**Kick-off: seven-axis teaching robot arm**

Technical colleges and university laboratories ask us for a robot arm on which students can learn seven-axis motion and see how such a machine is built. We will make about 60 a year, to order, mostly one per customer.

**What it must do**
- Carry 1 kg, with at least 600 mm from the shoulder axis to the tool face.
- Hold that load at full stretch through a lesson.
- Turn at 90°/s on the first two axes, 120°/s on the next two and 180°/s on the last three.
- Axes that twist the arm need ±140°, and axes that bend it ±90°.
- Return to a taught point within 0.2 mm.
- Stay up when the power is cut, and know its pose when switched on again.

**What it must fit**
- The laboratory stand: a 330 x 240 mm top with six M8 threads, three at 133 mm pitch in each of two rows 186 mm apart. The arm stands upright.
- Tools to ISO 9409-1-31.5-4-M5.
- Our separate 230 V servo cabinet, which holds the drives. Its single cable ends in a plug with 60 sockets and a leading earth, and needs an 82 x 35 mm opening.

**Where it works**
- Dry classrooms, with students standing close. Fingers must not reach a running drive, and no cable may hang where it can be caught.
- Two people carry it to the stand, so it may weigh 45 kg at most.
- A college technician with hand tools must be able to change a motor, a drive element or a cable.

Our shop mills, turns, welds and assembles. Regular suppliers cast, grind, extrude, cut and fold sheet, mould and print plastics, coat metal and fit circuit boards.

---

**What hangs on each axis**

I alternate twist and bend from the base up: four roll axes (J1, J3, J5, J7) and three pitch axes (J2, J4, J6). From the shoulder axis the lengths are 180.5, 140, 136, 120 and 106 mm, together 682.5 mm against the 600 asked.

The worst case is the arm held out level. I estimate 13.7 kg of arm beyond the shoulder, centred about 0.31 m out, plus 1 kg at 0.68 m. That is 9.81 x (13.7 x 0.31 + 0.68) = 48 N m at J2, held for a whole lesson, and roughly 57 N m while it accelerates. The same sum gives about 14 N m at the elbow and 2 N m at the wrist. J1 is vertical and only has to accelerate the arm.

The repeatability of 0.2 mm at 600 mm is about one arcminute at the shoulder. A good planetary gearbox has some 3 arcminutes of play, which is 0.5 mm at that reach whenever the load swings over centre. So every joint gets a strain wave reducer with its own output bearing, crossed-roller in J1 to J6. The sizes step down from 32 at J1 through 25, 20 and 17 to 11 at J5, 14 at J6 and 11 at J7.

**Keeping the centres open**

If no cable may hang outside, the cables must go through the joints. A motor in line with its reducer closes the centre, and at the shoulder it would add 110 mm to a cartridge already 116 mm long. I put the motors of J1 to J6 beside their axes and drive hollow input shafts by toothed belts. J7 has no cable to pass, so its motor drives it directly.

The belts also give some ratio. J2 has 20:32 teeth and 101:1 in the reducer, 161.6 together. A 200 W, 3000 rpm motor gives 0.637 N m, so with 75 % efficiency the joint gets 77 N m rated, and 202 N m at the drive's current limit. The reducer allows 87 and 204. Seals and bearings on the fast shaft take their share while it turns, and I estimate that 55 N m is left. That covers 48, but not by much.

| Joint | Motor | Rated / peak, N m |
|---|---|---|
| J1 | 200 W | 77 / 231 |
| J3 | 100 W | 44 / 104 |
| J4 | 150 W | 30.5 / 69 |
| J5 | 50 W | 4.7 / 10.8 after drag |
| J6 | 50 W | 9.7 / 35 |
| J7 | 50 W | 4.9 / 10.9 |

Inside each hollow shaft stands a phenolic guard tube that turns with the slow output, so no cable touches a part running at up to about 3000 rpm. J1's tube has a 22 mm bore. Thirteen cables fill 98 of its 380 mm², which leaves them free to wind round each other. J5 and J6 have only 10 mm.

Each belted joint is a cartridge built on the bench: a turned 6061 housing, the reducer, an output flange, a ground 42CrMo4 shaft in two ball bearings, and the pulley. All the housing's bores are turned in one chucking, because the wave generator must run true to its gear.

**Links that show how they work**

Cast links would look smoother, but at 60 a year each shape needs a pattern, the joint seats must be machined anyway, and the castings would hide what students should see. I build the links from milled 6061 plates. A platform, an upright and two curved ribs carry each pitch joint. A side plate, a shelf and two ribs carry each of J3 and J5. Dowels locate the main joints, and screws go into tapped edges. This asks for flat pieces with few set-ups, and lets one rib or base wall serve both sides.

Each pitch joint is held from one side only. A second arm with its own bearing would double the bracket. By weight, the shoulder's crossed rollers are tilted most when the forearm is turned out sideways: by the elbow's 14 N m, and by the loaded arm's 144 N at the 20 mm between rollers and roll axes, together about 17 N m. J1 tilts them far more when the arm, stretched out level, stalls sideways with its tool against an obstacle: by its peak of 231 N m, and by more the steeper the arm stands. The same push tilts the rollers of J4 by 231 x 362 / 682.5 = 123 N m and those of J6 by 231 x 106 / 682.5 = 36 N m when level, and all three must be checked against the maker's limits before release.

The base is a box of 222 x 166 mm on a 15 mm steel plate of 290 x 210 mm. J1's motor stands inside, 69 mm from the axis, so the box sits 23 mm off centre. If the upright arm stalls with its tool against an obstacle, J2's 202 N m becomes 202 / 0.6825 = 296 N at 1.13 m above the stand. That is 335 N m, and pulls one row of stand bolts with 335 / 0.186 = 1.8 kN, shared by three M8.

Five belt drives lie outside the base. White covers of printed PA12 close them, and two printed troughs shut the places where belts run onto the pulleys of J3 and J5. Five different covers at 60 each do not justify moulds.

**Stops, brakes and memory**

Twisted cables need hard ends. J1, J3 and J5 have a post and a dog, and J2, J4 and J6 have pins or posts. J1's drive presses its dog against its post with 231 / 0.096 = 2.4 kN, 1.8° and 3.8° beyond its range of -159° to +175°. Running into it at 90°/s gives a harder blow; what that does to post, dog and reducer is still to be worked out. J7 turns no cable and has no stop.

The motors of J2 to J6 have spring-applied brakes. All seven have absolute encoders, which two lithium cells in the base keep alive through a small board.

**Cables, assembly and getting back in**

A cable through a belt drive traps the belt. On each pitch joint a printed hood parts the cables from the belt, and there every power and encoder cable that goes on has its own coupler between two gripping combs. Clamps on the base floor and on the two side plates keep pull off the contacts, and a bight beside each joint gives the few millimetres that twisting takes up.

I assemble from the base upward. The J1 cartridge is set into the base top from above, its belt is hooked on from below, and the motor rises into it. Then each link is bolted to the flange below and gets what it still lacks of cartridge, motor, belt, cables and cover. Every belted motor slides 2.5 mm each way. A spring scale hooked into its plate sets the belt before the screws are tightened.

**Against the brief**

- Reach: met, 682.5 mm. Whether 1 kg can be carried there hangs on the next line.
- Holding at full stretch: 48 N m against an estimated 55 at J2, and about 2 against 2.6 at J6, where drag takes most of the 9.7. Both sums put the load's centre at the tool face, and both margins are thin; to be tested warm. J4's 30.5 against 14 is still without drag, which must be worked out too.
- Speed: the ratios give it, with the fastest motors (J5, J6) at 30 x 126.25 = 3790 rpm of the 5000 allowed. J3 to J6 then run above their rated 3000 rpm, so long runs at full speed are to be tested.
- Range: met. The least twist is J1's 159° one way, the least bend J6's 108°.
- Repeatability of 0.2 mm: to be tested.
- Staying up: missed. J2 to J6 are braked through their belts, so a torn belt lets its link fall; their holding is to be tested. The brakes must move to the input shafts, each fed through a switch that opens when its belt tears, since the motor's encoder would not notice. That lengthens the cartridges, and at J3 and J5 the links too, so J2's margin must be worked out again with the new masses and lengths. J1 cannot fall. J7 has no brake, so a lopsided tool may turn. It needs a braked motor, but one of J5's 84 mm would end 84 - 28 = 56 mm behind J6's axis, and J6's own motor begins 50 mm from it. The room for it is to be worked out, together with J6's margin, and the cabinet must then feed six brakes: 6 x 0.3 = 1.8 A instead of 1.5 A.
- Pose at switch-on: met while the cells last, which is at least 2 x 2.4 Ah / 1 mA = 4800 h, or 200 days switched off.
- Stand: met, 290 x 210 mm on the given bolts.
- Tool face and cabinet plug: met, with a 40 mm flange to the standard, and 60 pins and a leading earth pin in an 82 x 35 mm window.
- Fingers: the belts are covered; a test finger must confirm it. The links themselves can still pinch, so the laboratory must keep students out of the arm's reach while it runs. A clear screen comes with the arm and stands on the floor round it, 2 m square and 1.45 m higher than the stand's top. That leaves 1000 - 682.5 = 317 mm for the tool at the sides, and as much above. Its door switch lies in the loop of the cabinet's external emergency stop, so opening the door cuts the drives; how far J1, which has no brake, then runs on is to be tested.
- Cables: missed. They pass through the joints, but short lengths lie open on the platforms, beside the two side plates and at the wrist. Printed guards must close these, since the slack stands proud of the side plates; their room beside the turning links is to be worked out. Whether one can be caught is to be tested.
- Mass: met, 40 kg; the new brakes and guards may add 5 kg at most. Beyond the shoulder, centred like the arm, they must stay under 7 / (9.81 x 0.31) = 2.3 kg, or J2's 7 N m of margin is gone.
- Dry rooms: met; only the gears and bearings are sealed.
- Service: met for the motors of J2 to J7 and the belts of J2 to J6, once the arm is propped and the couplers and bonding wires in the way are parted. For cables and cartridges at J5 and J6 a coupler's housing must come off, because at 10 x 7 mm it does not pass the 10 mm bore. The couplers therefore release their contacts to a pin tool that comes with the arm. Three lie abreast in 8 mm, so each is at most 8 / 3 = 2.7 mm wide, and they go through one behind the other. With the cable's other cores beside it, at most 3.5 / 3 = 1.2 mm thick, a contact needs about 2.7 + 2 x 1.2 = 5.1 mm. That is 20 mm², and at J5 the four other cables fill 24 of the bore's 79 mm²; refitting them is to be tried. J1's motor and belt sit deep in the base; changing them there is to be tried. So are the cables and cartridges at J1 to J4, and J7's gear.
- Volume: 60 a year needs no moulds or patterns. Not costed.

The model that follows has neither the new brakes with their belt switches nor the cable guards yet, and the screen is not drawn either. I hold back its release until they are all in and the crossed rollers are checked.

design.py (build123d, millimetres) builds the pieces and their assembly, and ends with product, the parts list, where each made piece names the folder of its shop programs. Its other words: bodies: what moves as one, the first standing still; joins: how the copies of a body hold; joints: a tree, each at 0 in the pose drawn; couples: gears, screws, belts and cables; cables: drawn only; order: each copy with the way it comes from, and how far; show: about six seconds of the product at work; stands: false if it is held, hung or bolted down; mounted: what a wall, door or bench holds; yearly: how many are made in a year; spec: the ratings, loads, sizes and flows of such a product; drives: what moves each axis; tools: tool points with their payload. Part 1 of 4:

FILE: design.py
"""Seven-axis teaching arm: plate-built links, belt-driven strain wave joints, cables through the axes."""

import math
from collections import defaultdict
from dataclasses import dataclass, replace
from functools import cache, partial

from build123d import *


# ---------------------------------------------------------------- axes
J1_HEIGHT = 273.5
J1_TO_J2, J2_TO_J3, J3_TO_J4 = 177, 180.5, 140
J4_TO_J5, J5_TO_J6, J6_TO_FLANGE = 136, 120, 106
J1_POSE, J4_POSE, J6_POSE = -90, 89, 55
J1_RANGE = (-159, 175)
J2_SWING, J3_SWING, J4_SWING, J5_SWING, J6_SWING, J7_SWING = 123, 167, 129, 167, 108, 180

# ---------------------------------------------------------------- fits and fastenings
LEAD_IN = 0.5
PILOT_PLAY, SPIGOT_PLAY, MILLED_PLAY, LARGEST_BORED = 0.03, 0.08, 0.15, 100
GEAR_PLAY = 0.01  # of the reducers' pilots in their H6 seats: with the front bearing's play, a wave generator lies under 0.02 off its gear's axis
BEARING_GRIP, BEARING_PLAY, HUB_GRIP, NOSE_GRIP, HUB_PLAY, BOND_GAP = 0.01, 0.01, 0.03, 0.012, 0.02, 0.1
DOWEL_GRIP, DOWEL_PLAY, DOWEL_SLOT = 0.02, 0.02, 1.5
FIT_SHARE = 0.0004
HEAD_SINK = 0.4
DRILL_POINT = 140
PITCH = {3: 0.5, 4: 0.7, 5: 0.8, 6: 1, 8: 1.25}
TAP_DRILL = {3: 2.5, 4: 3.3, 5: 4.2, 6: 5, 8: 6.8}
CLEARANCE = {3: 3.4, 4: 4.5, 5: 5.5, 6: 6.6, 8: 9}
COUNTERBORE = {3: 6.2, 4: 7.6, 5: 9.2, 6: 10.6, 8: 14}
HEAD = {3: 5.5, 4: 7, 5: 8.5, 6: 10, 8: 13}
KEY = {3: 2.5, 4: 3, 5: 4, 6: 5, 8: 6}
WASHER = {4: (9, 0.8), 5: (10, 1)}  # captive under the heads that bear on slots
STOCK_LENGTHS = (6, 8, 10, 12, 14, 16, 20, 25, 30, 35, 40, 45, 50)
INSERT_D, INSERT_LENGTH, INSERT_BOSS = 4, 6, 8
CORNER_R, POCKET_R, DEEP_POCKET_R, BLEND_R = 3, 3.5, 5.5, 6.5
BOTTOM = (Align.CENTER, Align.CENTER, Align.MIN)
TOP = (Align.CENTER, Align.CENTER, Align.MAX)

# ---------------------------------------------------------------- base
BASE_X = 23
PLATE_L, PLATE_W, PLATE_T = 290, 210, 15
ANCHOR_PITCH, ANCHOR_D = (266, 186), 9  # six M8 bolts into the stand
PLATE_TAPS_X, PLATE_TAPS_Y = 144, (-76, -43, 43)
BOX_L, BOX_W, BOX_TOP = 222, 166, 218
TOP_T, WALL_T, END_T, PANEL_T = 20, 12, 14, 3
BOX_LEFT, BOX_RIGHT = BASE_X - BOX_L / 2, BASE_X + BOX_L / 2
WALL_TOP = BOX_TOP - TOP_T
WALL_H, WALL_MID = WALL_TOP - PLATE_T, (WALL_TOP + PLATE_T) / 2
WALL_Y, END_X = (BOX_W - WALL_T) / 2, BOX_LEFT + END_T / 2
WALL_SCREW_X, END_SCREW_Y, CORNER_SCREW_PITCH = 35, 42, 100
WALL_DOWELS_X = (-25, 120)
PANEL_SCREW_Y, PANEL_SCREW_PITCH, PANEL_GAP = 50, 120, 0.5
WINDOW_W, WINDOW_H, WINDOW_Z = 82, 35, 82
CONNECTOR_HOLES, CONNECTOR_FLANGE, CONNECTOR_DEPTH = (103, 32), (113, 43, 5), 27
SHROUD_PLAY, SHROUD_WALL, SHROUD_DEPTH, SHROUD_KEY = 0.5, 1.5, 15, 4
CONTACT_GRID, CONTACT_PITCH, CONTACT_FIELD = (5, 6), 4.6, 17  # one field for the motors' phases, one for brakes and encoders
CONTACT_PIN, EARTH_PIN = (1.6, 9), (3, 12)  # diameter, length
JACK_X, JACK_D, JACK_H, JACK_THREAD = 34, 7, 12, 4
STUD_D, STUD_L = 4, 15  # flush clinch studs
STANDOFF_X, STANDOFF_Y = (66, 94), 52
STANDOFF_D, STANDOFF_H, STANDOFF_THREAD = 12, 26, 5
BOARD_X, BOARD_L, BOARD_W, BOARD_T, BOARD_EDGE, BOARD_HOLE = -30, 60, 124, 1.6, 4.5, 3.2
SPACER_D, SPACER_H = 6, 6
ENCODER_ROW_X, ENCODER_PITCH = -14, 15  # sockets on the board
TRUNK_AT, CELL_SOCKET_AT = (16, 0), (16, 40)
CELL_D, CELL_L, CELL_X, CELL_PITCH = 14.3, 50.3, 88, 17  # ER14505 (AA)
HOLDER_WALL, HOLDER_PLAY, HOLDER_SCREW_Y, FOOT_T, FOOT_W, LEAD_SLOT = 2.5, 0.3, 24, 4, 10, 6
EARTH_AT, EARTH_TURNS = (70, -50), (0, 135)
FLOOR_CLAMP_AT, FLOOR_CLAMP_H, FLOOR_GAP = (31, 25), 15, 0.2
FLOOR_LOOP = (58, 95, 150)  # J1's service loop: how far back it lies, and the heights of its two bends
# The connector's leads lie in hairpins, so that the wired panel comes off far enough for a hand to reach the contacts and the cells; the earth lead is the last to go taut
PANEL_TRAVEL = 130
POWER_HAIRPIN, EARTH_HAIRPIN = (-20, 58), (20, 64)  # the x that it runs back to, and the height at which it returns
TRUNK_HAIRPIN = (-62, 42)  # it lies level: the x that it runs back to, and the y at which it returns

# ---------------------------------------------------------------- cables
HEAVY_D, POWER_D, ENCODER_D, TRUNK_D, LEAD_D, EARTH_D = 4.5, 3.5, 2.5, 6, 1.2, 2.5
BEND_SHARE, BEND_STEP = 3.1, 23  # a bend's radius in cable diameters, and the angle between its points
LANE, POWER_LAYER, ENCODER_LAYER, RUN_RISE = 3.6, 1.3, -1.8, 6.5
FIRST_OFF = {"power": (-1.9, -5.4), "encoder": (1.8, -5), "earth": (-5.5, -4.6)}  # in a guard tube: the cables that end on the next link
NARROW_TUBES = {
    "J5": {(6, "power"): (-1.8, -1.9), (6, "encoder"): (1.6, -2.4), (7, "power"): (-0.3, 2.9), (7, "encoder"): (2.9, 0.5), (None, "earth"): (-3.1, 1.1)},
    "J6": {(7, "power"): (-1.9, 0.4), (7, "encoder"): (1.5, -2.4), (None, "earth"): (0, 3.4)}}
COUPLER = {"power": (10, 7), "encoder": (7, 6)}  # width, height
COUPLER_L, COUPLER_BACK, COUPLER_NOSE, COUPLER_WALL, COUPLER_GAP = 17, 8, 6, 1, 2
SLEEVE_SQUEEZE, RIBBON_SQUEEZE = 0.15, 0.2  # the share by which a clamp or comb presses one cable, and an arm's clamp two layers, which nest
RIBBON_H = POWER_D / 2 + POWER_LAYER - ENCODER_LAYER + ENCODER_D / 2
CHEEK_T, CHEEK_GAP = 1.2, 0.5
COMB_SPAN, COMB_T, COMB_H, COMB_NECK = 38, 4, 7, 0.75
FIN_T, FIN_L, FIN_PLAY, BARB, BARB_H = 1.2, 6, 0.1, 0.5, 1.2
CLAMP_W, CLAMP_T, CLAMP_SCREW_Y, FLOOR_SCREW_X = 8, 3, 24, 26
LUG_D, LUG_HOLE, LUG_T, LUG_REACH, LUG_BARREL = 8, 4.3, 0.8, 12, (4, 5)  # DIN 46234 ring terminal
PLUG_L, PLUG_W, PLUG_H, PLUG_NOSE, GLAND_L = 22, 8, 8, (12, 5, 2.5), 4
PLUG_Y, PLUG_GRIP, SOCKET_H = 9, 0.03, 3


@dataclass(frozen=True)
class Belt:
    """An HTD belt profile."""
    pitch: float
    width: float
    cord: float  # from the pulley's rim to the pitch line
    back: float
    tooth_r: float
    tooth_h: float
    flange: float
    hub: float
    set_screw: int

    def pitch_d(self, teeth):
        return teeth * self.pitch / math.pi

    def rim_d(self, teeth):
        return self.pitch_d(teeth) - 2 * self.cord

    @property
    def pulley_w(self):
        return self.width + 1 + 2 * self.flange


HTD5 = Belt(pitch=5, width=9, cord=0.57, back=1.7, tooth_r=1.5, tooth_h=2.1, flange=1.5, hub=8, set_screw=4)
HTD3 = Belt(pitch=3, width=9, cord=0.38, back=1.2, tooth_r=0.9, tooth_h=1.2, flange=1, hub=6, set_screw=3)
HTD3_NARROW = replace(HTD3, width=6)
FLANGE_RISE, SHAFT_FLAT = 2, 0.5


@dataclass(frozen=True)
class Motor:
    """An AC servo motor with its encoder and brake; the flange face is z = 0, the sockets face +x."""
    name: str
    watts: int
    amps: float
    frame: float
    length: float
    brake: bool
    grams: int
    pilot: float = 30
    bolt_circle: float = 46
    thread: int = 4
    flange_t: float = 5
    flat: float = 26
    shaft_d: float = 8
    shaft_l: float = 25
    plate_t: float = 5
    pulley_teeth: int = 24
    plug_back: float = 34
    towers: tuple = ()  # raised sockets: distance behind the flange, length, height

    rotor_d = property(lambda m: m.frame / 2)
    rotor_end = property(lambda m: m.length - ENCODER_CAP - 0.6 * m.frame * m.brake - 6)
    rotor_grams = property(lambda m: 0.00785 * math.pi / 4 * (m.rotor_d**2 * (m.rotor_end - ROTOR_START) + m.shaft_d**2 * (m.shaft_l + m.length - m.rotor_end)))

    @property
    def torque(self):
        return self.watts / (3000 * math.pi / 30)


FRAME_60 = dict(frame=60, pilot=50, bolt_circle=70, thread=5, flange_t=6, flat=38, shaft_d=14, shaft_l=30, plate_t=6, pulley_teeth=20)
BASE_MOTOR = Motor("Base motor", 200, 1.6, length=70, brake=False, grams=800, **FRAME_60)
SHOULDER_MOTOR = Motor("Shoulder motor", 200, 1.6, length=110, brake=True, grams=1400, plug_back=99, **FRAME_60)
ARM_MOTOR = Motor("Upper arm motor", 100, 1.1, 40, 100, True, 700)
ELBOW_MOTOR = Motor("Elbow motor", 150, 1.1, 40, 118, True, 800, plug_back=101)
FOREARM_MOTOR = Motor("Forearm motor", 50, 0.6, 40, 84, True, 550)
WRIST_MOTOR = Motor("Wrist motor", 50, 0.6, 40, 70, False, 350, towers=((36, 32, 18), (61, 18, 13)))
MOTOR_PILOT_H, ENCODER_CAP, TOWER_W = 2.5, 18, 20
ROTOR_START, AIR_GAP = 10, 0.4
TENSION_TRAVEL, HOOK_D = 2.5, 3.4
# Each drive's continuous and peak current limit, in A. They keep the joint's torque within its reducer's ratings, also in a stall
DRIVE_AMPS = {"J1": (1.6, 4.8), "J2": (1.6, 4.2), "J3": (1.1, 2.6), "J4": (0.62, 1.4), "J5": (0.4, 0.64), "J6": (0.39, 1.4), "J7": (0.25, 0.55)}
DRAG_AMPS = {"J5": 0.21}  # the part of J5's limits that turns its input shaft against the lip seal and the sealed bearings, and never reaches the reducer


@dataclass(frozen=True)
class MotorPlate:
    """A plate that a spring scale pulls along its x to tension the belt."""
    name: str
    length: float
    width: float
    slots_x: tuple
    slots_y: float
    thread: int
    slotted: bool = True


@dataclass(frozen=True)
class Joint:
    """A cartridge round a hat-type strain wave unit. Its output face is z = 0, its pulley lies toward -z, its zero marks face +x."""
    name: str
    housing_d: float
    flange_d: float
    length: float  # output face to mounting face
    size: int  # from here on
    ring: tuple  # outside, bolt circle, height, holes
    spline: tuple  # outside, bolt circle, height above the ring, holes
    bare: int  # the direction in which ribs or the cable slot leave no room for the link's screws
    thread: int
    grams: int
    rating: tuple  # the reducer's rated and peak torque
    web: float
    floor: float
    sink: float
    spigot_d: float
    pilot_d: float
    pilot_h: float
    bearing: str
    bore: float
    guard_bearing: str  # in the pulley; it carries the guard tube's far end
    belt: Belt
    belt_length: int
    belt_z: float
    teeth: int
    motor: Motor
    guard_out: float = 0.5  # how far the guard tube stands out of the pulley
    ring_room: float = 0  # more play in the housing, for the wider H6 of a large ring

    number = property(lambda j: int(j.name[1]))
    guard_d = property(lambda j: BEARINGS[j.guard_bearing][0])
    guard_wall = property(lambda j: 1.5 if j.guard_d > 20 else 1)
    shaft_d = property(lambda j: BEARINGS[j.bearing][0])
    bearing_d = property(lambda j: BEARINGS[j.bearing][1])
    seat_d = property(lambda j: j.bearing_d - SEAT_GRIP[j.bearing])
    spigot_play = property(lambda j: SPIGOT_PLAY if j.spigot_d <= LARGEST_BORED else MILLED_PLAY)
    fit_room = property(lambda j: round(j.ring[0] * FIT_SHARE, 2))  # more play on the larger links' pilots
    bearing_w = property(lambda j: BEARINGS[j.bearing][2])
    seal_d = property(lambda j: SEALS[j.shaft_d][0])
    seal_w = property(lambda j: SEALS[j.shaft_d][1])
    cup_d = property(lambda j: round(j.size * 2.54, 1))
    ring_top = property(lambda j: -j.web - j.spline[2])
    ring_seat = property(lambda j: j.ring_top - j.ring[2])
    flange_t = property(lambda j: -j.ring_top - j.thread - 1)
    housing_top = property(lambda j: -j.flange_t - 1)
    is_drum = property(lambda j: j.length + j.ring_seat > j.floor)
    oring_bore = property(lambda j: j.ring[1] - j.thread - 6)
    face_oring_bore = property(lambda j: math.floor(j.spline[1] - CLEARANCE[j.thread] - 1.6) - 2 * FACE_ORING_CORD)
    front_seat = property(lambda j: -FRONT_BEARING_Z - j.bearing_w)
    rear_top = property(lambda j: j.floor - j.length - ORING_ROOM)
    rear_seat = property(lambda j: j.rear_top - j.bearing_w)
    housing_end = property(lambda j: j.rear_seat - SEAL_GAP - j.seal_w)
    boss_d = property(lambda j: j.bearing_d + 5)
    wave_top = property(lambda j: -j.web - 2)
    wave_seat = property(lambda j: j.wave_top - j.spline[2] / 2)
    hub_top = property(lambda j: j.belt_z + j.belt.pulley_w / 2 + j.belt.hub)
    pulley_end = property(lambda j: j.belt_z - j.belt.pulley_w / 2)
    shaft_end = property(lambda j: j.pulley_end + BEARINGS[j.guard_bearing][2] + PULLEY_WEB + 0.2)
    guard_end = property(lambda j: j.pulley_end - j.guard_out)
    guard_length = property(lambda j: j.pilot_h - j.guard_end)
    pulley_bore = property(lambda j: j.shaft_d - 1)
    passage_d = property(lambda j: max(round(j.belt.rim_d(j.teeth)) + 2 * FLANGE_RISE, j.boss_d) + 2)
    belt_ratio = property(lambda j: j.teeth / j.motor.pulley_teeth)

    @property
    def centres(self):
        """The motor's distance from the axis, from the stock belt's length."""
        large, small = self.belt.pitch_d(self.teeth), self.belt.pitch_d(self.motor.pulley_teeth)
        straight = self.belt_length - math.pi * (large + small) / 2
        return round((straight + math.sqrt(straight**2 - 2 * (large - small) ** 2)) / 4, 1)


ZERO_GROOVE_D, ZERO_GROOVE_DEPTH, ZERO_FLAT_DEPTH = 7, 2, 1.5
HUB_TAP_ANGLE, HUB_TAP_Z = 20, -14  # in the rim of J1's flange

# Inside the cartridges: bearings, seals and reducers
BEARINGS = {"6701": (12, 18, 4), "6704": (20, 27, 4), "6705": (25, 32, 4), "6803": (17, 26, 5), "6804": (20, 32, 7), "6805": (25, 37, 7), "6806": (30, 42, 7), "6807": (35, 47, 7)}
SEAT_GRIP = {"6803": 0.01, "6804": 0.01, "6805": 0.015, "6806": 0.02, "6807": 0.02}
INPUT_CLEARANCE = "C4"  # the input bearings' radial clearance class: the rear ones are pressed on both rings
SEALS = {16: (30, 7), 17: (23, 3), 20: (28, 4), 25: (33, 4), 30: (37, 4), 35: (42, 4)}
ORING_CORD, ORING_ROOM, SEAL_GAP = 1.5, 1.15, 0.85
FACE_ORING_CORD, FACE_ORING_ROOM = 1, 0.78
SEAL_GRIP, SHIELD_RECESS = 0.2, 0.3
WASHER_ROOM, WASHER_FREE, WASHER_T, WASHER_WAVE = 1, 1.4, 0.5, 25
FRONT_BEARING_Z, WAVE_STEP, ABUTMENT_STEP, COLLAR_STEP = 2, 2, 2.6, 4
GUARD_PLAY, PULLEY_WEB = 0.04, 0.8  # a guard tube is bought centreless ground (h8), this much under its bearing's bore
RACE_GAP, CUP_WALL, BRIM_T = 0.04, 0.6, 2
REDUCER_RATIO, GEAR_EFFICIENCY = 101, 0.75

J1 = Joint("J1", housing_d=154, flange_d=154, length=67, size=32, ring=(142, 132, 24, 12), spline=(110, 100, 20, 16), bare=0, thread=5, grams=2940, rating=(178, 433),
           web=10, floor=13, sink=11.5, spigot_d=150, pilot_d=80, pilot_h=6, bearing="6807", bore=29, guard_bearing="6705",
           belt=HTD5, belt_length=270, belt_z=-86.5, teeth=32, motor=BASE_MOTOR, ring_room=0.02)
J2 = Joint("J2", housing_d=116, flange_d=116, length=116, size=25, ring=(110, 102, 21, 12), spline=(85, 77, 16, 16), bare=90, thread=4, grams=1310, rating=(87, 204),
           web=10, floor=13, sink=3, spigot_d=112, pilot_d=60, pilot_h=6, bearing="6807", bore=29, guard_bearing="6705",
           belt=HTD5, belt_length=340, belt_z=-137.5, teeth=32, motor=SHOULDER_MOTOR, guard_out=11.5)
J3 = Joint("J3", housing_d=104, flange_d=88, length=51, size=20, ring=(90, 84, 18, 12), spline=(70, 62, 15, 16), bare=0, thread=3, grams=810, rating=(52, 107),
           web=9, floor=9, sink=6, spigot_d=98, pilot_d=50, pilot_h=6, bearing="6806", bore=22, guard_bearing="6704",
           belt=HTD3, belt_length=357, belt_z=-68.5, teeth=44, motor=ARM_MOTOR)
J4 = Joint("J4", housing_d=86, flange_d=86, length=90, size=17, ring=(80, 74, 18, 12), spline=(60, 54, 14, 16), bare=90, thread=3, grams=570, rating=(31, 70),
           web=9, floor=13, sink=3, spigot_d=82, pilot_d=44, pilot_h=4, bearing="6805", bore=21, guard_bearing="6704",
           belt=HTD3, belt_length=252, belt_z=-107.5, teeth=36, motor=ELBOW_MOTOR, guard_out=9)
J5 = Joint("J5", housing_d=68, flange_d=56, length=43, size=11, ring=(62, 56.4, 14, 4), spline=(45.3, 37, 12, 6), bare=0, thread=3, grams=300, rating=(5, 11),
           web=9, floor=8, sink=3, spigot_d=64, pilot_d=30, pilot_h=4, bearing="6803", bore=13, guard_bearing="6701",
           belt=HTD3_NARROW, belt_length=249, belt_z=-57, teeth=30, motor=FOREARM_MOTOR)
J6 = Joint("J6", housing_d=80, flange_d=58, length=45, size=14, ring=(70, 64, 15, 8), spline=(50, 44, 13, 8), bare=90, thread=3, grams=410, rating=(10, 36),
           web=9, floor=8, sink=3, spigot_d=74, pilot_d=37, pilot_h=4, bearing="6804", bore=14, guard_bearing="6701",
           belt=HTD3_NARROW, belt_length=222, belt_z=-61, teeth=30, motor=FOREARM_MOTOR, guard_out=2.3)

BASE_MOTOR_PLATE = MotorPlate("Base motor plate", 66, 118, tuple(J1.centres - x for x in STANDOFF_X), STANDOFF_Y, 5, slotted=False)
SHOULDER_MOTOR_PLATE = MotorPlate("Shoulder motor plate", 70, 90, (-18, 18), 38, 5)
SMALL_MOTOR_PLATE = MotorPlate("Small motor plate", 50, 62, (-12, 12), 26, 4)
MOTOR_PLATE_R = 5


@dataclass(frozen=True)
class Stop:
    """A hard stop: a sleeve on a cap screw."""
    name: str
    d: float
    height: float
    thread: int


BASE_POST, BASE_DOG = Stop("J1 stop post", 18, 44, 8), Stop("J1 stop dog", 16, 36, 6)
ARM_POST, FOREARM_POST = Stop("J3 stop post", 14, 30, 5), Stop("J5 stop post", 8, 24, 3)
SHOULDER_PIN, ELBOW_PIN = Stop("J2 stop pin", 12, 10, 5), Stop("J4 stop pin", 10, 10, 4)
J1_STOP_R, J1_POST_ANGLE, J1_DOG_ANGLE = 96, -44, 37
J3_DOG_AT = (50, 46)
J5_DOG_AT = (39.5, 0)
J6_POST_AT, J6_POST_D, J6_POST_H, J6_POST_THREAD = (33, 26), 10, 63.5, 5  # two posts between the forearm's ribs meet the wrist plate
EAR_R, EAR_NOTCH = 9, 23


def polar(r, angle):
    return r * math.cos(math.radians(angle)), r * math.sin(math.radians(angle))


@dataclass(frozen=True)
class Fork:
    """A link that stands on a roll joint and carries a pitch joint: platform, upright, two ribs and a cover. Its origin is the roll joint's output."""
    name: str
    roll: Joint
    pitch: Joint
    height: float
    half: float
    left: float
    platform_t: float
    inner: float  # x of the upright's two faces
    outer: float
    rib_t: float
    rib_arc: tuple  # toe, a point on the way, top
    cover_face: float
    cover_bevel: tuple  # along x, across
    mark: tuple  # the way that the pitch joint's zero marks face
    dog: Stop
    dog_at: tuple
    plate: MotorPlate  # from here to the earth screw
    thread: int
    screws_y: tuple
    dowel_y: float
    rib_thread: int
    rib_screws_x: tuple
    rib_screws_z: tuple
    cover_screws: tuple  # y, z
    hood_screw: tuple  # y, z
    row_z: float  # where the couplers lie on the hood
    bight_x: float  # how far the cables' slack hangs out in the cover
    earth_y: float
    pin: Stop = None
    pin_at: tuple = ()
    side_hole: tuple = ()
    slotted_cover: bool = False
    crown_rise: float = 0

    run_z = property(lambda f: f.platform_t + RUN_RISE)
    crown_z = property(lambda f: f.height + f.crown_rise)
    output_x = property(lambda f: f.inner + f.pitch.sink - f.pitch.length)
    middle_x = property(lambda f: (f.inner + f.outer) / 2)
    rib_y = property(lambda f: f.half - f.rib_t / 2)
    motor_z = property(lambda f: f.height - f.pitch.centres)
    motor_x = property(lambda f: f.outer - f.pitch.motor.plate_t)
    pocket_l = property(lambda f: f.plate.length + 2 * TENSION_TRAVEL + 1)
    deck_under = property(lambda f: f.output_x - f.pitch.guard_end - 1)
    deck = property(lambda f: f.deck_under + HOOD_WALL)


SHOULDER = Fork("Shoulder", J1, J2, J1_TO_J2, half=63, left=-87, platform_t=15, inner=57, outer=73, rib_t=10, rib_arc=(19.5, (19, 72.5), (48, 151)),
                cover_face=118, cover_bevel=(20, 9), mark=(0, -1, 0), dog=BASE_DOG, dog_at=polar(J1_STOP_R, J1_DOG_ANGLE),
                plate=SHOULDER_MOTOR_PLATE, thread=6, screws_y=(26, 48), dowel_y=37, rib_thread=4, rib_screws_x=(-30, 28), rib_screws_z=(45, 118),
                cover_screws=((-59, 6), (59, 27), (-59, 142), (59, 142), (0, J1_TO_J2 + 65)), hood_screw=(36, 124), row_z=92, bight_x=111, earth_y=-44,
                pin=SHOULDER_PIN, pin_at=(22, 59.5), side_hole=(50, 100), slotted_cover=True, crown_rise=6)
ELBOW = Fork("Elbow", J3, J4, J3_TO_J4, half=53, left=-51, platform_t=12, inner=55, outer=68, rib_t=10, rib_arc=(17, (-4, 36), (47, 100)),
             cover_face=107, cover_bevel=(12, 6), mark=(0, -1, 0), dog=ARM_POST, dog_at=J3_DOG_AT,
             plate=SMALL_MOTOR_PLATE, thread=5, screws_y=(20, 43), dowel_y=29, rib_thread=4, rib_screws_x=(-14, 25), rib_screws_z=(36, 76),
             cover_screws=((-36, 24), (36, 24), (-36, 97), (36, 97)), hood_screw=(25, 96), row_z=68, bight_x=101, earth_y=-33,
             pin=ELBOW_PIN, pin_at=(37, 63), side_hole=(49, 22))
FOREARM = Fork("Forearm", J5, J6, J5_TO_J6, half=40, left=-32, platform_t=10, inner=81, outer=92, rib_t=8, rib_arc=(14, (30, 34), (74, 88)),
               cover_face=121, cover_bevel=(8, 8), mark=(0, 0, 1), dog=FOREARM_POST, dog_at=J5_DOG_AT,
               plate=SMALL_MOTOR_PLATE, thread=4, screws_y=(22,), dowel_y=33, rib_thread=3, rib_screws_x=(15, 55), rib_screws_z=(30, 68),
               cover_screws=((-16.5, 18), (16.5, 18), (-27, 84), (27, 84)), hood_screw=(23.5, 96), row_z=68, bight_x=113.5, earth_y=-25)
COVER_SLOT_W = 6.5
COVER_WALL, COVER_FOOT, COVER_BOSS = 2.5, 4, 10.5
HOOD_WALL, HOOD_GAP, CAP_ROW_Y = 1.6, 1.3, 11
FORK_LUG_TURNS, ARM_LUG_TURNS = (90, 30), (0, -60)
SIDE_HOLE_THREAD = 4


@dataclass(frozen=True)
class Arm:
    """A link that hangs on a pitch joint and carries a roll joint: side plate, shelf, two ribs, motor bracket and cover. Its origin lies on the pitch axis."""
    name: str
    fork: Fork
    roll: Joint
    reach: float
    half: float
    side_t: float
    shelf_t: float
    shelf_right: float  # None: round about the roll axis
    rib_t: float
    rib_arc: tuple  # toe, a point on the way, tip
    bracket_t: float
    cover_half: float
    cover_end: float  # beyond the motor's axis
    cover_step: float
    head_room: float
    crown_r: float
    post: Stop
    post_at: tuple
    thread: int  # from here to the earth screw
    screw_y: float
    dowel_y: float
    dowel_d: int
    rib_thread: int
    rib_screw_x: float
    rib_screws_z: tuple
    bracket_thread: int
    notch_w: float
    run_z: float
    clamp_z: float
    bight: float  # how far outside the side plate the corner of the cables' slack lies
    earth_z: float
    rib_hole: tuple = ()
    rib_knee: tuple = ()  # where the rib's arc ends, beside its hole
    rib_hollow: tuple = ()  # a point on the arc from there to the toe, which swings clear of the pitch motor's end
    stop_nose: tuple = ()  # reach and width of the shelf's nose, whose flat sides meet the pitch joint's stop pins
    taper_end: float = 0  # where the side plate has narrowed from its round end

    pitch = property(lambda a: a.fork.pitch)
    inner = property(lambda a: a.fork.output_x)
    outer = property(lambda a: a.inner - a.side_t)
    climb_x = property(lambda a: a.inner - POWER_D / 2 - POWER_LAYER)
    guard_floor = property(lambda a: a.reach + a.roll.pulley_end - NIP_GAP)
    shelf_top = property(lambda a: a.reach - a.roll.length + a.roll.sink)
    shelf_under = property(lambda a: a.shelf_top - a.shelf_t)
    rib_y = property(lambda a: a.half - a.rib_t / 2)
    motor_x = property(lambda a: -a.roll.centres)
    motor_z = property(lambda a: a.reach + a.roll.pulley_end - 1 - a.roll.motor.plate_t)
    bracket_end = property(lambda a: a.motor_x - a.cover_end + a.cover_half - BRACKET_HALF)
    cover_top = property(lambda a: a.motor_z + a.roll.motor.shaft_l + a.head_room + COVER_WALL)


UPPER_ARM = Arm("Upper arm", SHOULDER, J3, J2_TO_J3, half=52, side_t=15, shelf_t=14, shelf_right=65, rib_t=10, rib_arc=((4, 41), (12, 109.5), (48, 3)), rib_knee=(-22, 82), rib_hollow=(-41, 65),
                bracket_t=26, cover_half=39, cover_end=39, cover_step=13, head_room=4, crown_r=31, post=ARM_POST, post_at=(-J3_DOG_AT[0], -J3_DOG_AT[1]),
                thread=6, screw_y=37, dowel_y=28, dowel_d=4, rib_thread=4, rib_screw_x=-37, rib_screws_z=(69, 110), bracket_thread=5,
                notch_w=46, run_z=86, clamp_z=53, bight=14, earth_z=-45, rib_hole=(-33, 91, 22))
FOREARM_ROOT = Arm("Forearm root", ELBOW, J5, J4_TO_J5, half=34, side_t=12, shelf_t=12, shelf_right=None, rib_t=8, rib_arc=((4, 42), (-14, 68), (2, 3)),
                   bracket_t=18, cover_half=34, cover_end=31, cover_step=11, head_room=3, crown_r=21.5, post=FOREARM_POST, post_at=(-J5_DOG_AT[0], 0),
                   thread=4, screw_y=22, dowel_y=30, dowel_d=3, rib_thread=3, rib_screw_x=-24, rib_screws_z=(72,), bracket_thread=4,
                   notch_w=35, run_z=57, clamp_z=39, bight=12, earth_z=-33, stop_nose=(43, 29), taper_end=70)
BRACKET_HALF, ROLL_COVER_R, COVER_SKIRT = 31, 6, 5
BRACKET_GAP, BRACKET_WEB = 43, 4
NIP_WALL, NIP_GAP, NIP_END, NIP_EAR, NIP_SCREW_Y = 2, 1.2, 2, 8, 16  # the guard under a shelf
NECK_R = 10

# ---------------------------------------------------------------- wrist; its origin lies on J6, z runs to the tool flange
WRIST_HALF, WRIST_PLATE_T = 33, 12
WRIST_OUTER = FOREARM.output_x
WRIST_INNER = WRIST_OUTER - WRIST_PLATE_T
BLOCK_LEFT, BLOCK_START, BLOCK_END = -23, 28, 85
BLOCK_SCREWS_Z, BLOCK_SCREW_Y, BLOCK_DOWEL_Z = (52, 76), 25, 40
ACCESS_D, ACCESS_Z = 9, 48
COUPLING_D, COUPLING_NOSE_D, COUPLING_SCREW = 16, 6, 4
COUPLING_BORE_END = BLOCK_START + WRIST_MOTOR.shaft_l  # the motor's shaft bottoms here, which sets the wave generator's depth
COUPLING_START, COUPLING_LAND, COUPLING_SHOULDER, COUPLING_END = 38, 60, 72, 80  # the seal runs on the ground land
J7_D, J7_FRONT = 42, 92
J7_BACK, J7_CIRCLE, J7_CUP_D, J7_HUB_D, J7_HUB_END, J7_HUB_CIRCLE = 70, 35, 27, 24, 94, 13
J7_RATIO, J7_RATING, J7_GRAMS = 100, (5, 11), 150
TOOL_D, TOOL_T, TOOL_NECK_D, TOOL_NECK_START = 40, 6, 26, 92.5
TOOL_CIRCLE, TOOL_THREAD, TOOL_RECESS, TOOL_DOWEL = 31.5, 5, (20, 9), 5.01  # ISO 9409-1-31.5-4-M5
TOOL_BORE, TOOL_PIN_R = 7, 8
J7_ZERO_R = 27  # J7 is at zero when the groove in the tool flange's rim stands over this pin hole in the block
WRIST_SLOT_W, WRIST_CABLE_X, WRIST_CABLE_Y, WRIST_EARTH_Y = 14, 23.5, -27, 26

# ---------------------------------------------------------------- the links' places
SHOULDER_AT = Location((0, 0, J1_HEIGHT))
UPPER_ARM_AT = SHOULDER_AT * Location((0, 0, J1_TO_J2))
ELBOW_AT = UPPER_ARM_AT * Location((0, 0, J2_TO_J3))
FOREARM_ROOT_AT = ELBOW_AT * Location((0, 0, J3_TO_J4), (J4_POSE, 0, 0))
FOREARM_AT = FOREARM_ROOT_AT * Location((0, 0, J4_TO_J5))
WRIST_AT = FOREARM_AT * Location((0, 0, J5_TO_J6), (J6_POSE, 0, 0))
UP, DOWN, RIGHT, LEFT, BACK, FRONT = (0, 0, 1), (0, 0, -1), (1, 0, 0), (-1, 0, 0), (0, 1, 0), (0, -1, 0)


def seat(origin, z_dir=UP, x_dir=None):
    return Plane(origin, x_dir=x_dir or (BACK if z_dir[0] else RIGHT), z_dir=z_dir).location


def roll_seat(z):
    return seat((0, 0, z), UP, FRONT)


def pitch_seat(fork, z):
    return seat((fork.output_x, 0, z), LEFT, fork.mark)


def ring_of(circle, z, angles):
    return [(*polar(circle / 2, a), z) for a in angles]


def both(*values):
    return [side * v for v in values for side in (-1, 1)]


# ---------------------------------------------------------------- screw and dowel patterns
@dataclass
class Screws:
    """Like screws: their thread, the places that their heads bear on (z points to the head), and the thickness that they clamp."""
    d: int
    spots: list
    grip: float
    kind: str = "ISO4762"
    bite: float = 1.5

    washer_t = property(lambda s: WASHER[s.d][1] if s.kind == "ISO10644" else 0)
    length = property(lambda s: next(n for n in STOCK_LENGTHS if n >= s.washer_t + s.grip + s.bite * s.d - 0.01))
    tap_depth = property(lambda s: math.ceil(2 * (s.length - s.washer_t - s.grip + 1.5 * PITCH[s.d])) / 2)
    name = property(lambda s: f"{dict(ISO4762='Cap', ISO7380='Button', ISO10644='Washer')[s.kind]} screw M{s.d}x{s.length}")

    def at(self, place):
        return replace(self, spots=[place * spot for spot in self.spots])


def screws(d, points, way, grip, **more):
    """Heads on the face at these points."""
    return Screws(d, [seat(p, way) for p in points], grip, **more)


def sunk_screws(d, points, way, through, **more):
    """Heads counterbored into the face at these points."""
    depth = d + HEAD_SINK
    return Screws(d, [seat(p, way) * Location((0, 0, -depth)) for p in points], through - depth, **more)


@dataclass
class Dowels:
    """Dowels across a joint face: pressed in below it, sliding above it. The first slides in a round hole, the others in slots at these angles."""
    d: int
    spots: list
    slots: tuple

    pressed = property(lambda p: p.d + 2)
    proud = property(lambda p: p.d)
    length = property(lambda p: p.pressed + p.proud)
    name = property(lambda p: f"Dowel {p.d}x{p.length}")

    def at(self, place):
        return replace(self, spots=[place * spot for spot in self.spots])


def dowels(d, points, way, *slots):
    return Dowels(d, [seat(p, way) for p in points], slots)


def ring_screws(j):
    return screws(j.thread, ring_of(j.ring[1], j.ring_top, range(0, 360, 360 // j.ring[3])), UP, j.ring[2])


def mount_screws(j, plate_t):
    """Between the ring's screws, but for those that would lie under a rib."""
    pattern = screws if j is J1 else sunk_screws
    angles = [360 / j.ring[3] * (k + 0.5) for k in range(j.ring[3])]
    return pattern(j.thread, ring_of(j.ring[1], j.sink - j.length - plate_t, [a for a in angles if 20 < a % 180 < 160]), DOWN, plate_t - j.sink)


def spline_angles(j, bare):
    """The circular spline's threads: those near the bare direction hold the flange alone, the others the link as well."""
    turns = [360 / j.spline[3] * k for k in range(j.spline[3])]
    return [j.bare + a for a in turns if (25 < a % 180 < 155) != bare]


def flange_screws(j):
    return sunk_screws(j.thread, ring_of(j.spline[1], 0, spline_angles(j, True)), UP, j.web, bite=1.3)


def link_screws(j, plate_t):
    return sunk_screws(j.thread, ring_of(j.spline[1], plate_t, spline_angles(j, False)), UP, plate_t + j.web, bite=1.3)


def link_dowel(j):
    return dowels(min(j.thread, 4), ring_of(j.spline[1], 0, [j.bare - 360 / j.spline[3] * (j.spline[3] // 4 + 0.5)]), UP)


def motor_screws(m):
    return screws(m.thread, ring_of(m.bolt_circle, -m.flange_t, range(45, 360, 90)), DOWN, m.flange_t, bite=1.2)


def plate_screws(plate, m, room=math.inf):
    return screws(plate.thread, [(x, y, m.plate_t) for x in plate.slots_x for y in both(plate.slots_y)], UP, m.plate_t, kind="ISO10644", bite=min(1.5, (room - 1) / plate.thread))


def stop_screw(stop, point, way):
    return sunk_screws(stop.thread, [Vector(point) + Vector(way) * stop.height], way, stop.height)


def earth_screw(place, lugs=2):
    return screws(4, [(0, 0, lugs * LUG_T)], UP, lugs * LUG_T).at(place)


def lug_seats(place, turns):
    """Ring terminals stacked under one screw; each one's wire leaves along its x."""
    return [place * Location((0, 0, k * LUG_T), turn) for k, turn in enumerate(turns)]


def cable_d(axis, kind):
    return {"power": HEAVY_D if axis in (1, 2) else POWER_D, "encoder": ENCODER_D, "earth": EARTH_D}[kind]


def gripped_d(cable):
    return cable_d(*cable) * (1 - SLEEVE_SQUEEZE)


def side_by_side(widths, gap):
    """The middles of things of these widths in a row about zero."""
    edge, middles = -(sum(widths.values()) + gap * (len(widths) - 1)) / 2, {}
    for key, width in widths.items():
        middles[key] = edge + width / 2
        edge += width + gap
    return middles


BOND = (None, "earth")  # a cable is known by its motor's axis and its kind; the bonding wires have no axis
MOUNT_PLATE_T = {J1: TOP_T, J2: SHOULDER.outer - SHOULDER.inner, J3: UPPER_ARM.shelf_t, J4: ELBOW.outer - ELBOW.inner, J5: FOREARM_ROOT.shelf_t, J6: FOREARM.outer - FOREARM.inner}
LINK_PLATE_T = {J1: SHOULDER.platform_t, J2: UPPER_ARM.side_t, J3: ELBOW.platform_t, J4: FOREARM_ROOT.side_t, J5: FOREARM.platform_t, J6: WRIST_PLATE_T}

# base
WALL_POINTS = [(x, y) for x in (END_X, WALL_SCREW_X) for y in both(WALL_Y)]
END_POINTS = [(END_X, y) for y in both(END_SCREW_Y)]
BOARD_POINTS = [(x, y) for x in both(BOARD_L / 2 - BOARD_EDGE) for y in both(BOARD_W / 2 - BOARD_EDGE)]
BOARD_AT = Location((BOARD_X, 0, PLATE_T + SPACER_H))
BASE_MOTOR_AT = seat((J1.centres, 0, WALL_TOP - STANDOFF_H - BASE_MOTOR.plate_t), UP, LEFT)
J1_POST_AT = (*polar(J1_STOP_R, J1_POST_ANGLE), BOX_TOP)
STANDOFF_POINTS = [(x, y) for x in STANDOFF_X for y in both(STANDOFF_Y)]
FLOOR_SCREWS = sunk_screws(5, [(*p, 0) for p in WALL_POINTS + END_POINTS], DOWN, PLATE_T)
TOP_SCREWS = sunk_screws(5, [(*p, BOX_TOP) for p in WALL_POINTS + END_POINTS], UP, TOP_T)
FRONT_CORNER_SCREWS, BACK_CORNER_SCREWS = (sunk_screws(5, [(END_X, way[1] * BOX_W / 2, WALL_MID + z) for z in both(CORNER_SCREW_PITCH / 2)], way, WALL_T) for way in (FRONT, BACK))
WALL_DOWEL_POINTS = [*[(x, -WALL_Y) for x in WALL_DOWELS_X], (WALL_DOWELS_X[0], WALL_Y)]
FLOOR_DOWELS = dowels(5, [(*p, PLATE_T) for p in WALL_DOWEL_POINTS], DOWN, 0, 90)
TOP_DOWELS = dowels(5, [(*p, WALL_TOP) for p in WALL_DOWEL_POINTS], UP, 0, 90)
PANEL_TOP_SCREWS = screws(4, [(BOX_RIGHT + PANEL_T, y, BOX_TOP - TOP_T / 2) for y in both(PANEL_SCREW_Y)], RIGHT, PANEL_T, kind="ISO7380")
PANEL_SIDE_SCREWS = screws(4, [(BOX_RIGHT + PANEL_T, y, WALL_MID + z) for y in both(WALL_Y) for z in both(PANEL_SCREW_PITCH / 2)], RIGHT, PANEL_T, kind="ISO7380")
CONNECTOR_POINTS = [(u, v) for u in both(CONNECTOR_HOLES[0] / 2) for v in both(CONNECTOR_HOLES[1] / 2)]
JACK_THREADS = [((x, 0, PANEL_T - SHROUD_DEPTH + JACK_H), (x, 0, PANEL_T - SHROUD_DEPTH)) for x in both(JACK_X)]
STANDOFF_SINK = STANDOFF_THREAD + WASHER[STANDOFF_THREAD][1] + HEAD_SINK
STANDOFF_SCREWS = screws(STANDOFF_THREAD, [(*p, BOX_TOP - STANDOFF_SINK) for p in STANDOFF_POINTS], UP, TOP_T - STANDOFF_SINK, kind="ISO10644")
BASE_MOTOR_SCREWS = screws(BASE_MOTOR_PLATE.thread, [(*p, BASE_MOTOR_AT.position.Z) for p in STANDOFF_POINTS], DOWN, BASE_MOTOR.plate_t)
BOARD_SCREWS = screws(3, [(*p, BOARD_T) for p in BOARD_POINTS], UP, BOARD_T + SPACER_H, bite=1.4).at(BOARD_AT)
HOLDER_SCREWS = screws(3, [(CELL_X, y, PLATE_T + FOOT_T) for y in both(HOLDER_SCREW_Y)], UP, FOOT_T)
BASE_EARTH = Location((*EARTH_AT, PLATE_T))
FLOOR_CABLES = [*[(axis, kind) for kind in ("encoder", "power") for axis in range(7, 1, -1)], BOND]
FLOOR_ROW = side_by_side({cable: cable_d(*cable) for cable in FLOOR_CABLES}, FLOOR_GAP)
FLOOR_CLAMP_SCREWS = screws(3, [(x, 0, FLOOR_CLAMP_H) for x in both(FLOOR_SCREW_X)], UP, FLOOR_CLAMP_H)
FLOOR_CLAMP = Location((*FLOOR_CLAMP_AT, PLATE_T))


# forks
def upright_screws(f):
    return sunk_screws(f.thread, [(f.middle_x, y, 0) for y in both(*f.screws_y)], DOWN, f.platform_t)


def upright_dowels(f):
    return dowels(4, [(f.middle_x, y, f.platform_t) for y in both(f.dowel_y)], DOWN, 90)


def rib_foot_screws(f):
    return sunk_screws(f.rib_thread, [(x, y, 0) for x in f.rib_screws_x for y in both(f.rib_y)], DOWN, f.platform_t)


def rib_back_screws(f):
    return sunk_screws(f.rib_thread, [(f.outer, y, z) for z in f.rib_screws_z for y in both(f.rib_y)], RIGHT, f.outer - f.inner)


def fork_motor_screws(f):
    return plate_screws(f.plate, f.pitch.motor, f.motor_x - f.inner)


def fork_motor_seat(f):
    return seat((f.motor_x, 0, f.motor_z), RIGHT, DOWN)


def fork_cover_screws(f):
    if f.slotted_cover:
        return screws(3, [(f.outer + COVER_FOOT, y, z) for y, z in f.cover_screws], RIGHT, COVER_FOOT)
    return sunk_screws(3, [(f.inner, y, z) for y, z in f.cover_screws], LEFT, f.outer - f.inner, bite=1.3)


def pin_point(f, way):
    return f.pin_at[0], way[1] * f.half, f.pin_at[1]


def hood_screws(f):
    return screws(3, [(f.outer + COVER_FOOT, y, f.hood_screw[1]) for y in both(f.hood_screw[0])], RIGHT, COVER_FOOT, bite=1.3)


def fork_earth(f):
    return Location((0, f.earth_y, f.platform_t))


def hood_row(f):
    """Where each cable crosses the hood, from front to back; on the forearm they pass both sides of the cap over the motor's shaft."""
    cables = [(axis, kind) for axis in range(f.pitch.number + 1, 8) for kind in ("power", "encoder")]
    if f is FOREARM:
        return {BOND: -CAP_ROW_Y - COUPLER["power"][0] / 2 - COUPLER_GAP - EARTH_D / 2, **dict(zip(cables, both(CAP_ROW_Y)))}
    return side_by_side({BOND: EARTH_D, **{cable: COUPLER[cable[1]][0] for cable in cables}}, COUPLER_GAP)


def over_deck(kind):
    return COUPLER.get(kind, COUPLER["encoder"])[1] / 2


def coupler_seat(f, cable):
    """The mating face of a cable's coupler on the hood; x runs up the link, z away from the deck."""
    return seat((f.deck, hood_row(f)[cable], f.row_z - (COUPLER_L - COUPLER_BACK) / 2), RIGHT, UP)


J6_POST_POINTS = [(J6_POST_AT[0], y) for y in both(J6_POST_AT[1])]
J6_POST_SCREWS = sunk_screws(J6_POST_THREAD, [(*p, 0) for p in J6_POST_POINTS], DOWN, FOREARM.platform_t)


# arms
def shelf_screws(a):
    return sunk_screws(a.thread, [(a.inner - a.side_t / 2, y, a.shelf_top) for y in both(a.screw_y)], UP, a.shelf_t)


def shelf_dowels(a):
    return dowels(a.dowel_d, [(a.inner - a.side_t / 2, y, a.shelf_under) for y in both(a.dowel_y)], UP, 90)


def rib_top_screws(a):
    return sunk_screws(a.rib_thread, [(a.rib_screw_x, y, a.shelf_top) for y in both(a.rib_y)], UP, a.shelf_t)


def rib_side_screws(a):
    return sunk_screws(a.rib_thread, [(a.outer, y, z) for z in a.rib_screws_z for y in both(a.rib_y)], LEFT, a.side_t)


def bracket_screws(a):
    return sunk_screws(a.bracket_thread, [(a.inner, y, a.motor_z - a.bracket_t + 6) for y in both(SMALL_MOTOR_PLATE.slots_y)], RIGHT, a.side_t)


def arm_motor_seat(a):
    return seat((a.motor_x, 0, a.motor_z))


def arm_cover_screws(a):
    x = a.motor_x + SMALL_MOTOR_PLATE.length / 2 + TENSION_TRAVEL + COVER_BOSS / 2 + 0.5
    return screws(3, [(x, y, a.motor_z + COVER_FOOT + 1) for y in both(SMALL_MOTOR_PLATE.slots_y)], UP, COVER_FOOT + 1)


def arm_clamp_seat(a):
    return seat((a.outer, 0, a.clamp_z), LEFT, UP)


def arm_earth(a):
    return seat((a.outer, 0, a.earth_z), LEFT, UP)


def nip_guard_screws(a):
    return screws(3, [(a.inner + FOOT_T, y, a.guard_floor - NIP_WALL - NIP_EAR / 2) for y in both(NIP_SCREW_Y)], RIGHT, FOOT_T)


ARM_CLAMP_SCREWS = screws(3, [(0, y, CLAMP_T) for y in both(CLAMP_SCREW_Y)], UP, CLAMP_T, kind="ISO7380")


# wrist
WRIST_MOTOR_AT = seat((0, 0, BLOCK_START), UP, LEFT)
BLOCK_SCREWS = sunk_screws(4, [(WRIST_OUTER, y, z) for z in BLOCK_SCREWS_Z for y in both(BLOCK_SCREW_Y)], RIGHT, WRIST_PLATE_T)
BLOCK_DOWELS = dowels(4, [(WRIST_INNER, y, BLOCK_DOWEL_Z) for y in both(BLOCK_SCREW_Y)], RIGHT, 0)
J7_SCREWS = sunk_screws(3, ring_of(J7_CIRCLE, J7_FRONT, range(45, 360, 90)), UP, J7_FRONT - J7_BACK)
TOOL_SCREWS = screws(3, ring_of(J7_HUB_CIRCLE, J6_TO_FLANGE - TOOL_RECESS[1], range(45, 360, 90)), UP, J6_TO_FLANGE - TOOL_RECESS[1] - J7_HUB_END, bite=1.3)
TOOL_PIN = dowels(3, [(0, TOOL_PIN_R, J7_HUB_END)], UP)
J7_ZERO_PIN = dowels(4, [(0, -J7_ZERO_R, BLOCK_END)], DOWN)
WRIST_EARTH = seat((WRIST_INNER, WRIST_EARTH_Y, 0), LEFT, FRONT)


# ================================================================ features
def clearance_holes(pattern, sunk=False):
    with Locations(*pattern.spots):
        Cylinder(CLEARANCE[pattern.d] / 2, pattern.grip, align=TOP, mode=Mode.SUBTRACT)
        if sunk:
            Cylinder(COUNTERBORE[pattern.d] / 2, pattern.d + HEAD_SINK, align=BOTTOM, mode=Mode.SUBTRACT)


def blind_holes(spots, d, depth, drill_d, drill_depth):
    with Locations(*spots):
        Cylinder(d / 2, depth, align=TOP, mode=Mode.SUBTRACT)
        Cylinder(drill_d / 2, drill_depth, align=TOP, mode=Mode.SUBTRACT)
        with Locations((0, 0, -drill_depth)):
            Cone(0, drill_d / 2, drill_d / 2 / math.tan(math.radians(DRILL_POINT / 2)), align=TOP, mode=Mode.SUBTRACT)

def tapped_holes(pattern, through=None):
    """The threads that a pattern's screws go into: blind, or through that thickness."""
    mouths = [spot * Location((0, 0, -pattern.grip)) for spot in pattern.spots]
    if through:
        with Locations(*mouths):
            Cylinder(pattern.d / 2, through, align=TOP, mode=Mode.SUBTRACT)
    else:
        blind_holes(mouths, pattern.d, pattern.tap_depth, TAP_DRILL[pattern.d], pattern.tap_depth + math.ceil(4 * PITCH[pattern.d]) / 2)


def press_holes(pins):
    blind_holes(pins.spots, pins.d - DOWEL_GRIP, pins.pressed + 0.5, pins.d - 0.2, pins.pressed + 1.5)


def slide_holes(pins):
    blind_holes([pins.spots[0] * Rotation(180, 0, 0)], pins.d + DOWEL_PLAY, pins.proud + 0.5, pins.d - 0.2, pins.proud + 1.5)
    for spot, angle in zip(pins.spots[1:], pins.slots):
        with BuildSketch(Plane(spot)) as slot:
            SlotCenterToCenter(DOWEL_SLOT, pins.d + DOWEL_PLAY, rotation=angle)
        extrude(slot.sketch, amount=pins.proud + 0.5, mode=Mode.SUBTRACT)


def zero_groove(place, rim_d, depth):
    """Down a flange's rim from that place, on its +x side."""
    with Locations(place * Location((rim_d / 2 - ZERO_GROOVE_DEPTH + ZERO_GROOVE_D / 2, 0, 0))):
        Cylinder(ZERO_GROOVE_D / 2, depth, align=TOP, mode=Mode.SUBTRACT)


def recess(place, d, depth):
    """A pilot bore with its lead-in, from that place toward its +z."""
    with Locations(place):
        Cylinder(d / 2, depth, align=BOTTOM, mode=Mode.SUBTRACT)
        Cone(d / 2 + LEAD_IN, d / 2, LEAD_IN, align=BOTTOM, mode=Mode.SUBTRACT)


def link_face(j, place):
    """What a link's plate needs to sit on a joint's output flange."""
    recess(place, j.pilot_d, j.pilot_h + 0.5)
    clearance_holes(replace(link_screws(j, LINK_PLATE_T[j]), grip=LINK_PLATE_T[j] - j.thread - HEAD_SINK).at(place), sunk=True)
    slide_holes(link_dowel(j).at(place))


def cartridge_seat(j, place):
    """What a plate needs to carry a joint's housing and let its pulley pass."""
    face = place * Location((0, 0, j.sink - j.length), (180, 0, 0))
    recess(face, j.spigot_d, j.sink)
    with Locations(face):
        Cylinder(j.passage_d / 2, MOUNT_PLATE_T[j], align=BOTTOM, mode=Mode.SUBTRACT)
    clearance_holes(mount_screws(j, MOUNT_PLATE_T[j]).at(place), sunk=j is not J1)


def section(points):
    """A lathe section from its radii and heights."""
    with BuildSketch(Plane.XZ) as half:
        Polygon(*points, align=None)
    return half.sketch


def broken(*corners):
    """A lathe outline from diameters and heights; a third number chamfers that corner."""
    points = [Vector(c[0] / 2, c[1]) for c in corners]
    outline = []
    for k, (corner, point) in enumerate(zip(corners, points)):
        if len(corner) == 3:
            outline += [point + (points[n % len(points)] - point).normalized() * corner[2] for n in (k - 1, k + 1)]
        else:
            outline.append(point)
    return [(round(p.X, 4), round(p.Y, 4)) for p in outline]


def y_plane(y):
    """Drawn in x and z, extruded toward -y."""
    return Plane.XZ.offset(-y)


# ================================================================ base
@cache
def make_base_plate():
    with BuildPart() as plate:
        with BuildSketch():
            with Locations((BASE_X, 0)):
                RectangleRounded(PLATE_L, PLATE_W, CORNER_R)
                with GridLocations(ANCHOR_PITCH[0] / 2, ANCHOR_PITCH[1], 3, 2):
                    Circle(ANCHOR_D / 2, mode=Mode.SUBTRACT)
        extrude(amount=PLATE_T)
        clearance_holes(FLOOR_SCREWS, sunk=True)
        slide_holes(FLOOR_DOWELS)
        for pattern in (BOARD_SCREWS, HOLDER_SCREWS, FLOOR_CLAMP_SCREWS.at(FLOOR_CLAMP), earth_screw(BASE_EARTH)):
            tapped_holes(pattern)
        tapped_holes(screws(5, [(PLATE_TAPS_X, y, PLATE_T) for y in PLATE_TAPS_Y], UP, 0), through=PLATE_T)
    return plate.part


@cache
def make_long_wall():
    """The front wall; turned over, it is the back wall."""
    with BuildPart() as wall:
        with BuildSketch(y_plane(WALL_T - BOX_W / 2)):
            with Locations((BASE_X, WALL_MID)):
                Rectangle(BOX_L, WALL_H)
        extrude(amount=WALL_T)
        clearance_holes(FRONT_CORNER_SCREWS, sunk=True)
        tapped_holes(replace(TOP_SCREWS, spots=TOP_SCREWS.spots + [WALL_TURN * spot for spot in TOP_SCREWS.spots]))
        tapped_holes(PANEL_SIDE_SCREWS)
        press_holes(TOP_DOWELS)
        press_holes(FLOOR_DOWELS)
    return wall.part


WALL_TURN = Location((0, 0, 2 * WALL_MID), (180, 0, 0))


@cache
def make_end_wall():
    with BuildPart() as wall:
        with BuildSketch(Plane.YZ.offset(BOX_LEFT)):
            with Locations((0, WALL_MID)):
                Rectangle(BOX_W - 2 * WALL_T, WALL_H)
        extrude(amount=END_T)
        for pattern in (TOP_SCREWS, FLOOR_SCREWS, FRONT_CORNER_SCREWS, BACK_CORNER_SCREWS):
            tapped_holes(pattern)
    return wall.part


@cache
def make_base_top():
    with BuildPart() as top:
        with BuildSketch(Plane.XY.offset(WALL_TOP)):
            with Locations((BASE_X, 0)):
                Rectangle(BOX_L, BOX_W)
        extrude(amount=TOP_T)
        cartridge_seat(J1, roll_seat(J1_HEIGHT))
        clearance_holes(TOP_SCREWS, sunk=True)
        for width, depth in ((WASHER[STANDOFF_THREAD][0] + 0.6, STANDOFF_SINK), (CLEARANCE[STANDOFF_THREAD], TOP_T)):  # J1's motor slides in these on its standoffs
            with BuildSketch(Plane.XY.offset(BOX_TOP)):
                with Locations(*STANDOFF_POINTS):
                    SlotCenterToCenter(2 * TENSION_TRAVEL, width)
            extrude(amount=-depth, mode=Mode.SUBTRACT)
        slide_holes(TOP_DOWELS)
        tapped_holes(PANEL_TOP_SCREWS)
        tapped_holes(stop_screw(BASE_POST, J1_POST_AT, UP), through=TOP_T)
    return top.part


@cache
def make_connector_panel():
    with BuildPart() as panel:
        with BuildSketch(Plane.YZ.offset(BOX_RIGHT)):
            with Locations((0, (BOX_TOP + PLATE_T + PANEL_GAP) / 2)):
                RectangleRounded(BOX_W, BOX_TOP - PLATE_T - PANEL_GAP, 1)
            with Locations((0, WINDOW_Z)):
                RectangleRounded(WINDOW_W, WINDOW_H, 1.5, mode=Mode.SUBTRACT)
                with Locations(*CONNECTOR_POINTS):
                    Circle(STUD_D / 2, mode=Mode.SUBTRACT)
        extrude(amount=PANEL_T)
        for pattern in (PANEL_TOP_SCREWS, PANEL_SIDE_SCREWS):
            clearance_holes(pattern)
    return panel.part


def standoff_outline():
    return broken((STANDOFF_THREAD, 0), (STANDOFF_D, 0, LEAD_IN), (STANDOFF_D, STANDOFF_H, LEAD_IN), (STANDOFF_THREAD, STANDOFF_H))


@cache
def make_motor_standoff():
    with BuildPart() as standoff:
        revolve(section(standoff_outline()), Axis.Z)
    return standoff.part


@cache
def make_backup_board():
    with BuildPart() as board:
        with BuildSketch():
            RectangleRounded(BOARD_L, BOARD_W, CORNER_R)
            with Locations(*BOARD_POINTS):
                Circle(BOARD_HOLE / 2, mode=Mode.SUBTRACT)
        extrude(amount=BOARD_T)
    return board.part


@cache
def make_cell_holder():
    room_l, room_d = CELL_L + 2 * HOLDER_PLAY, CELL_D + 2 * HOLDER_PLAY
    with BuildPart() as holder:
        with BuildSketch():
            RectangleRounded(room_l + 2 * HOLDER_WALL, CELL_PITCH + room_d + 2 * HOLDER_WALL, CORNER_R)
        extrude(amount=CELL_D + HOLDER_PLAY + HOLDER_WALL)
        with BuildSketch():
            SlotCenterToCenter(2 * HOLDER_SCREW_Y, FOOT_W, rotation=90)
        extrude(amount=FOOT_T)
        with BuildSketch(Plane.YZ):
            with Locations(*[(y, CELL_D / 2) for y in both(CELL_PITCH / 2)]):
                Circle(room_d / 2)
                Rectangle(room_d, room_d / 2, align=(Align.CENTER, Align.MAX))
        extrude(amount=room_l / 2, both=True, mode=Mode.SUBTRACT)
        with Locations(*[(-room_l / 2, y, 0) for y in both(CELL_PITCH / 2)]):
            Box(3 * HOLDER_WALL, LEAD_SLOT, (CELL_D + LEAD_SLOT) / 2, align=BOTTOM, mode=Mode.SUBTRACT)
        clearance_holes(HOLDER_SCREWS.at(Location((-CELL_X, 0, -PLATE_T))))
    return holder.part


@cache
def make_floor_clamp():
    """Presses each of J1's cables onto the base plate, ahead of the service loop."""
    with BuildPart() as clamp:
        with BuildSketch():
            SlotCenterToCenter(2 * FLOOR_SCREW_X, CLAMP_W)
        extrude(amount=FLOOR_CLAMP_H)
        with BuildSketch(Plane.XZ):
            for cable, x in FLOOR_ROW.items():
                with Locations((x, 0)):
                    Rectangle(cable_d(*cable) + 2 * FLOOR_GAP, gripped_d(cable), align=(Align.CENTER, Align.MIN))
        extrude(amount=CLAMP_W, both=True, mode=Mode.SUBTRACT)
        clearance_holes(FLOOR_CLAMP_SCREWS)
    return clamp.part
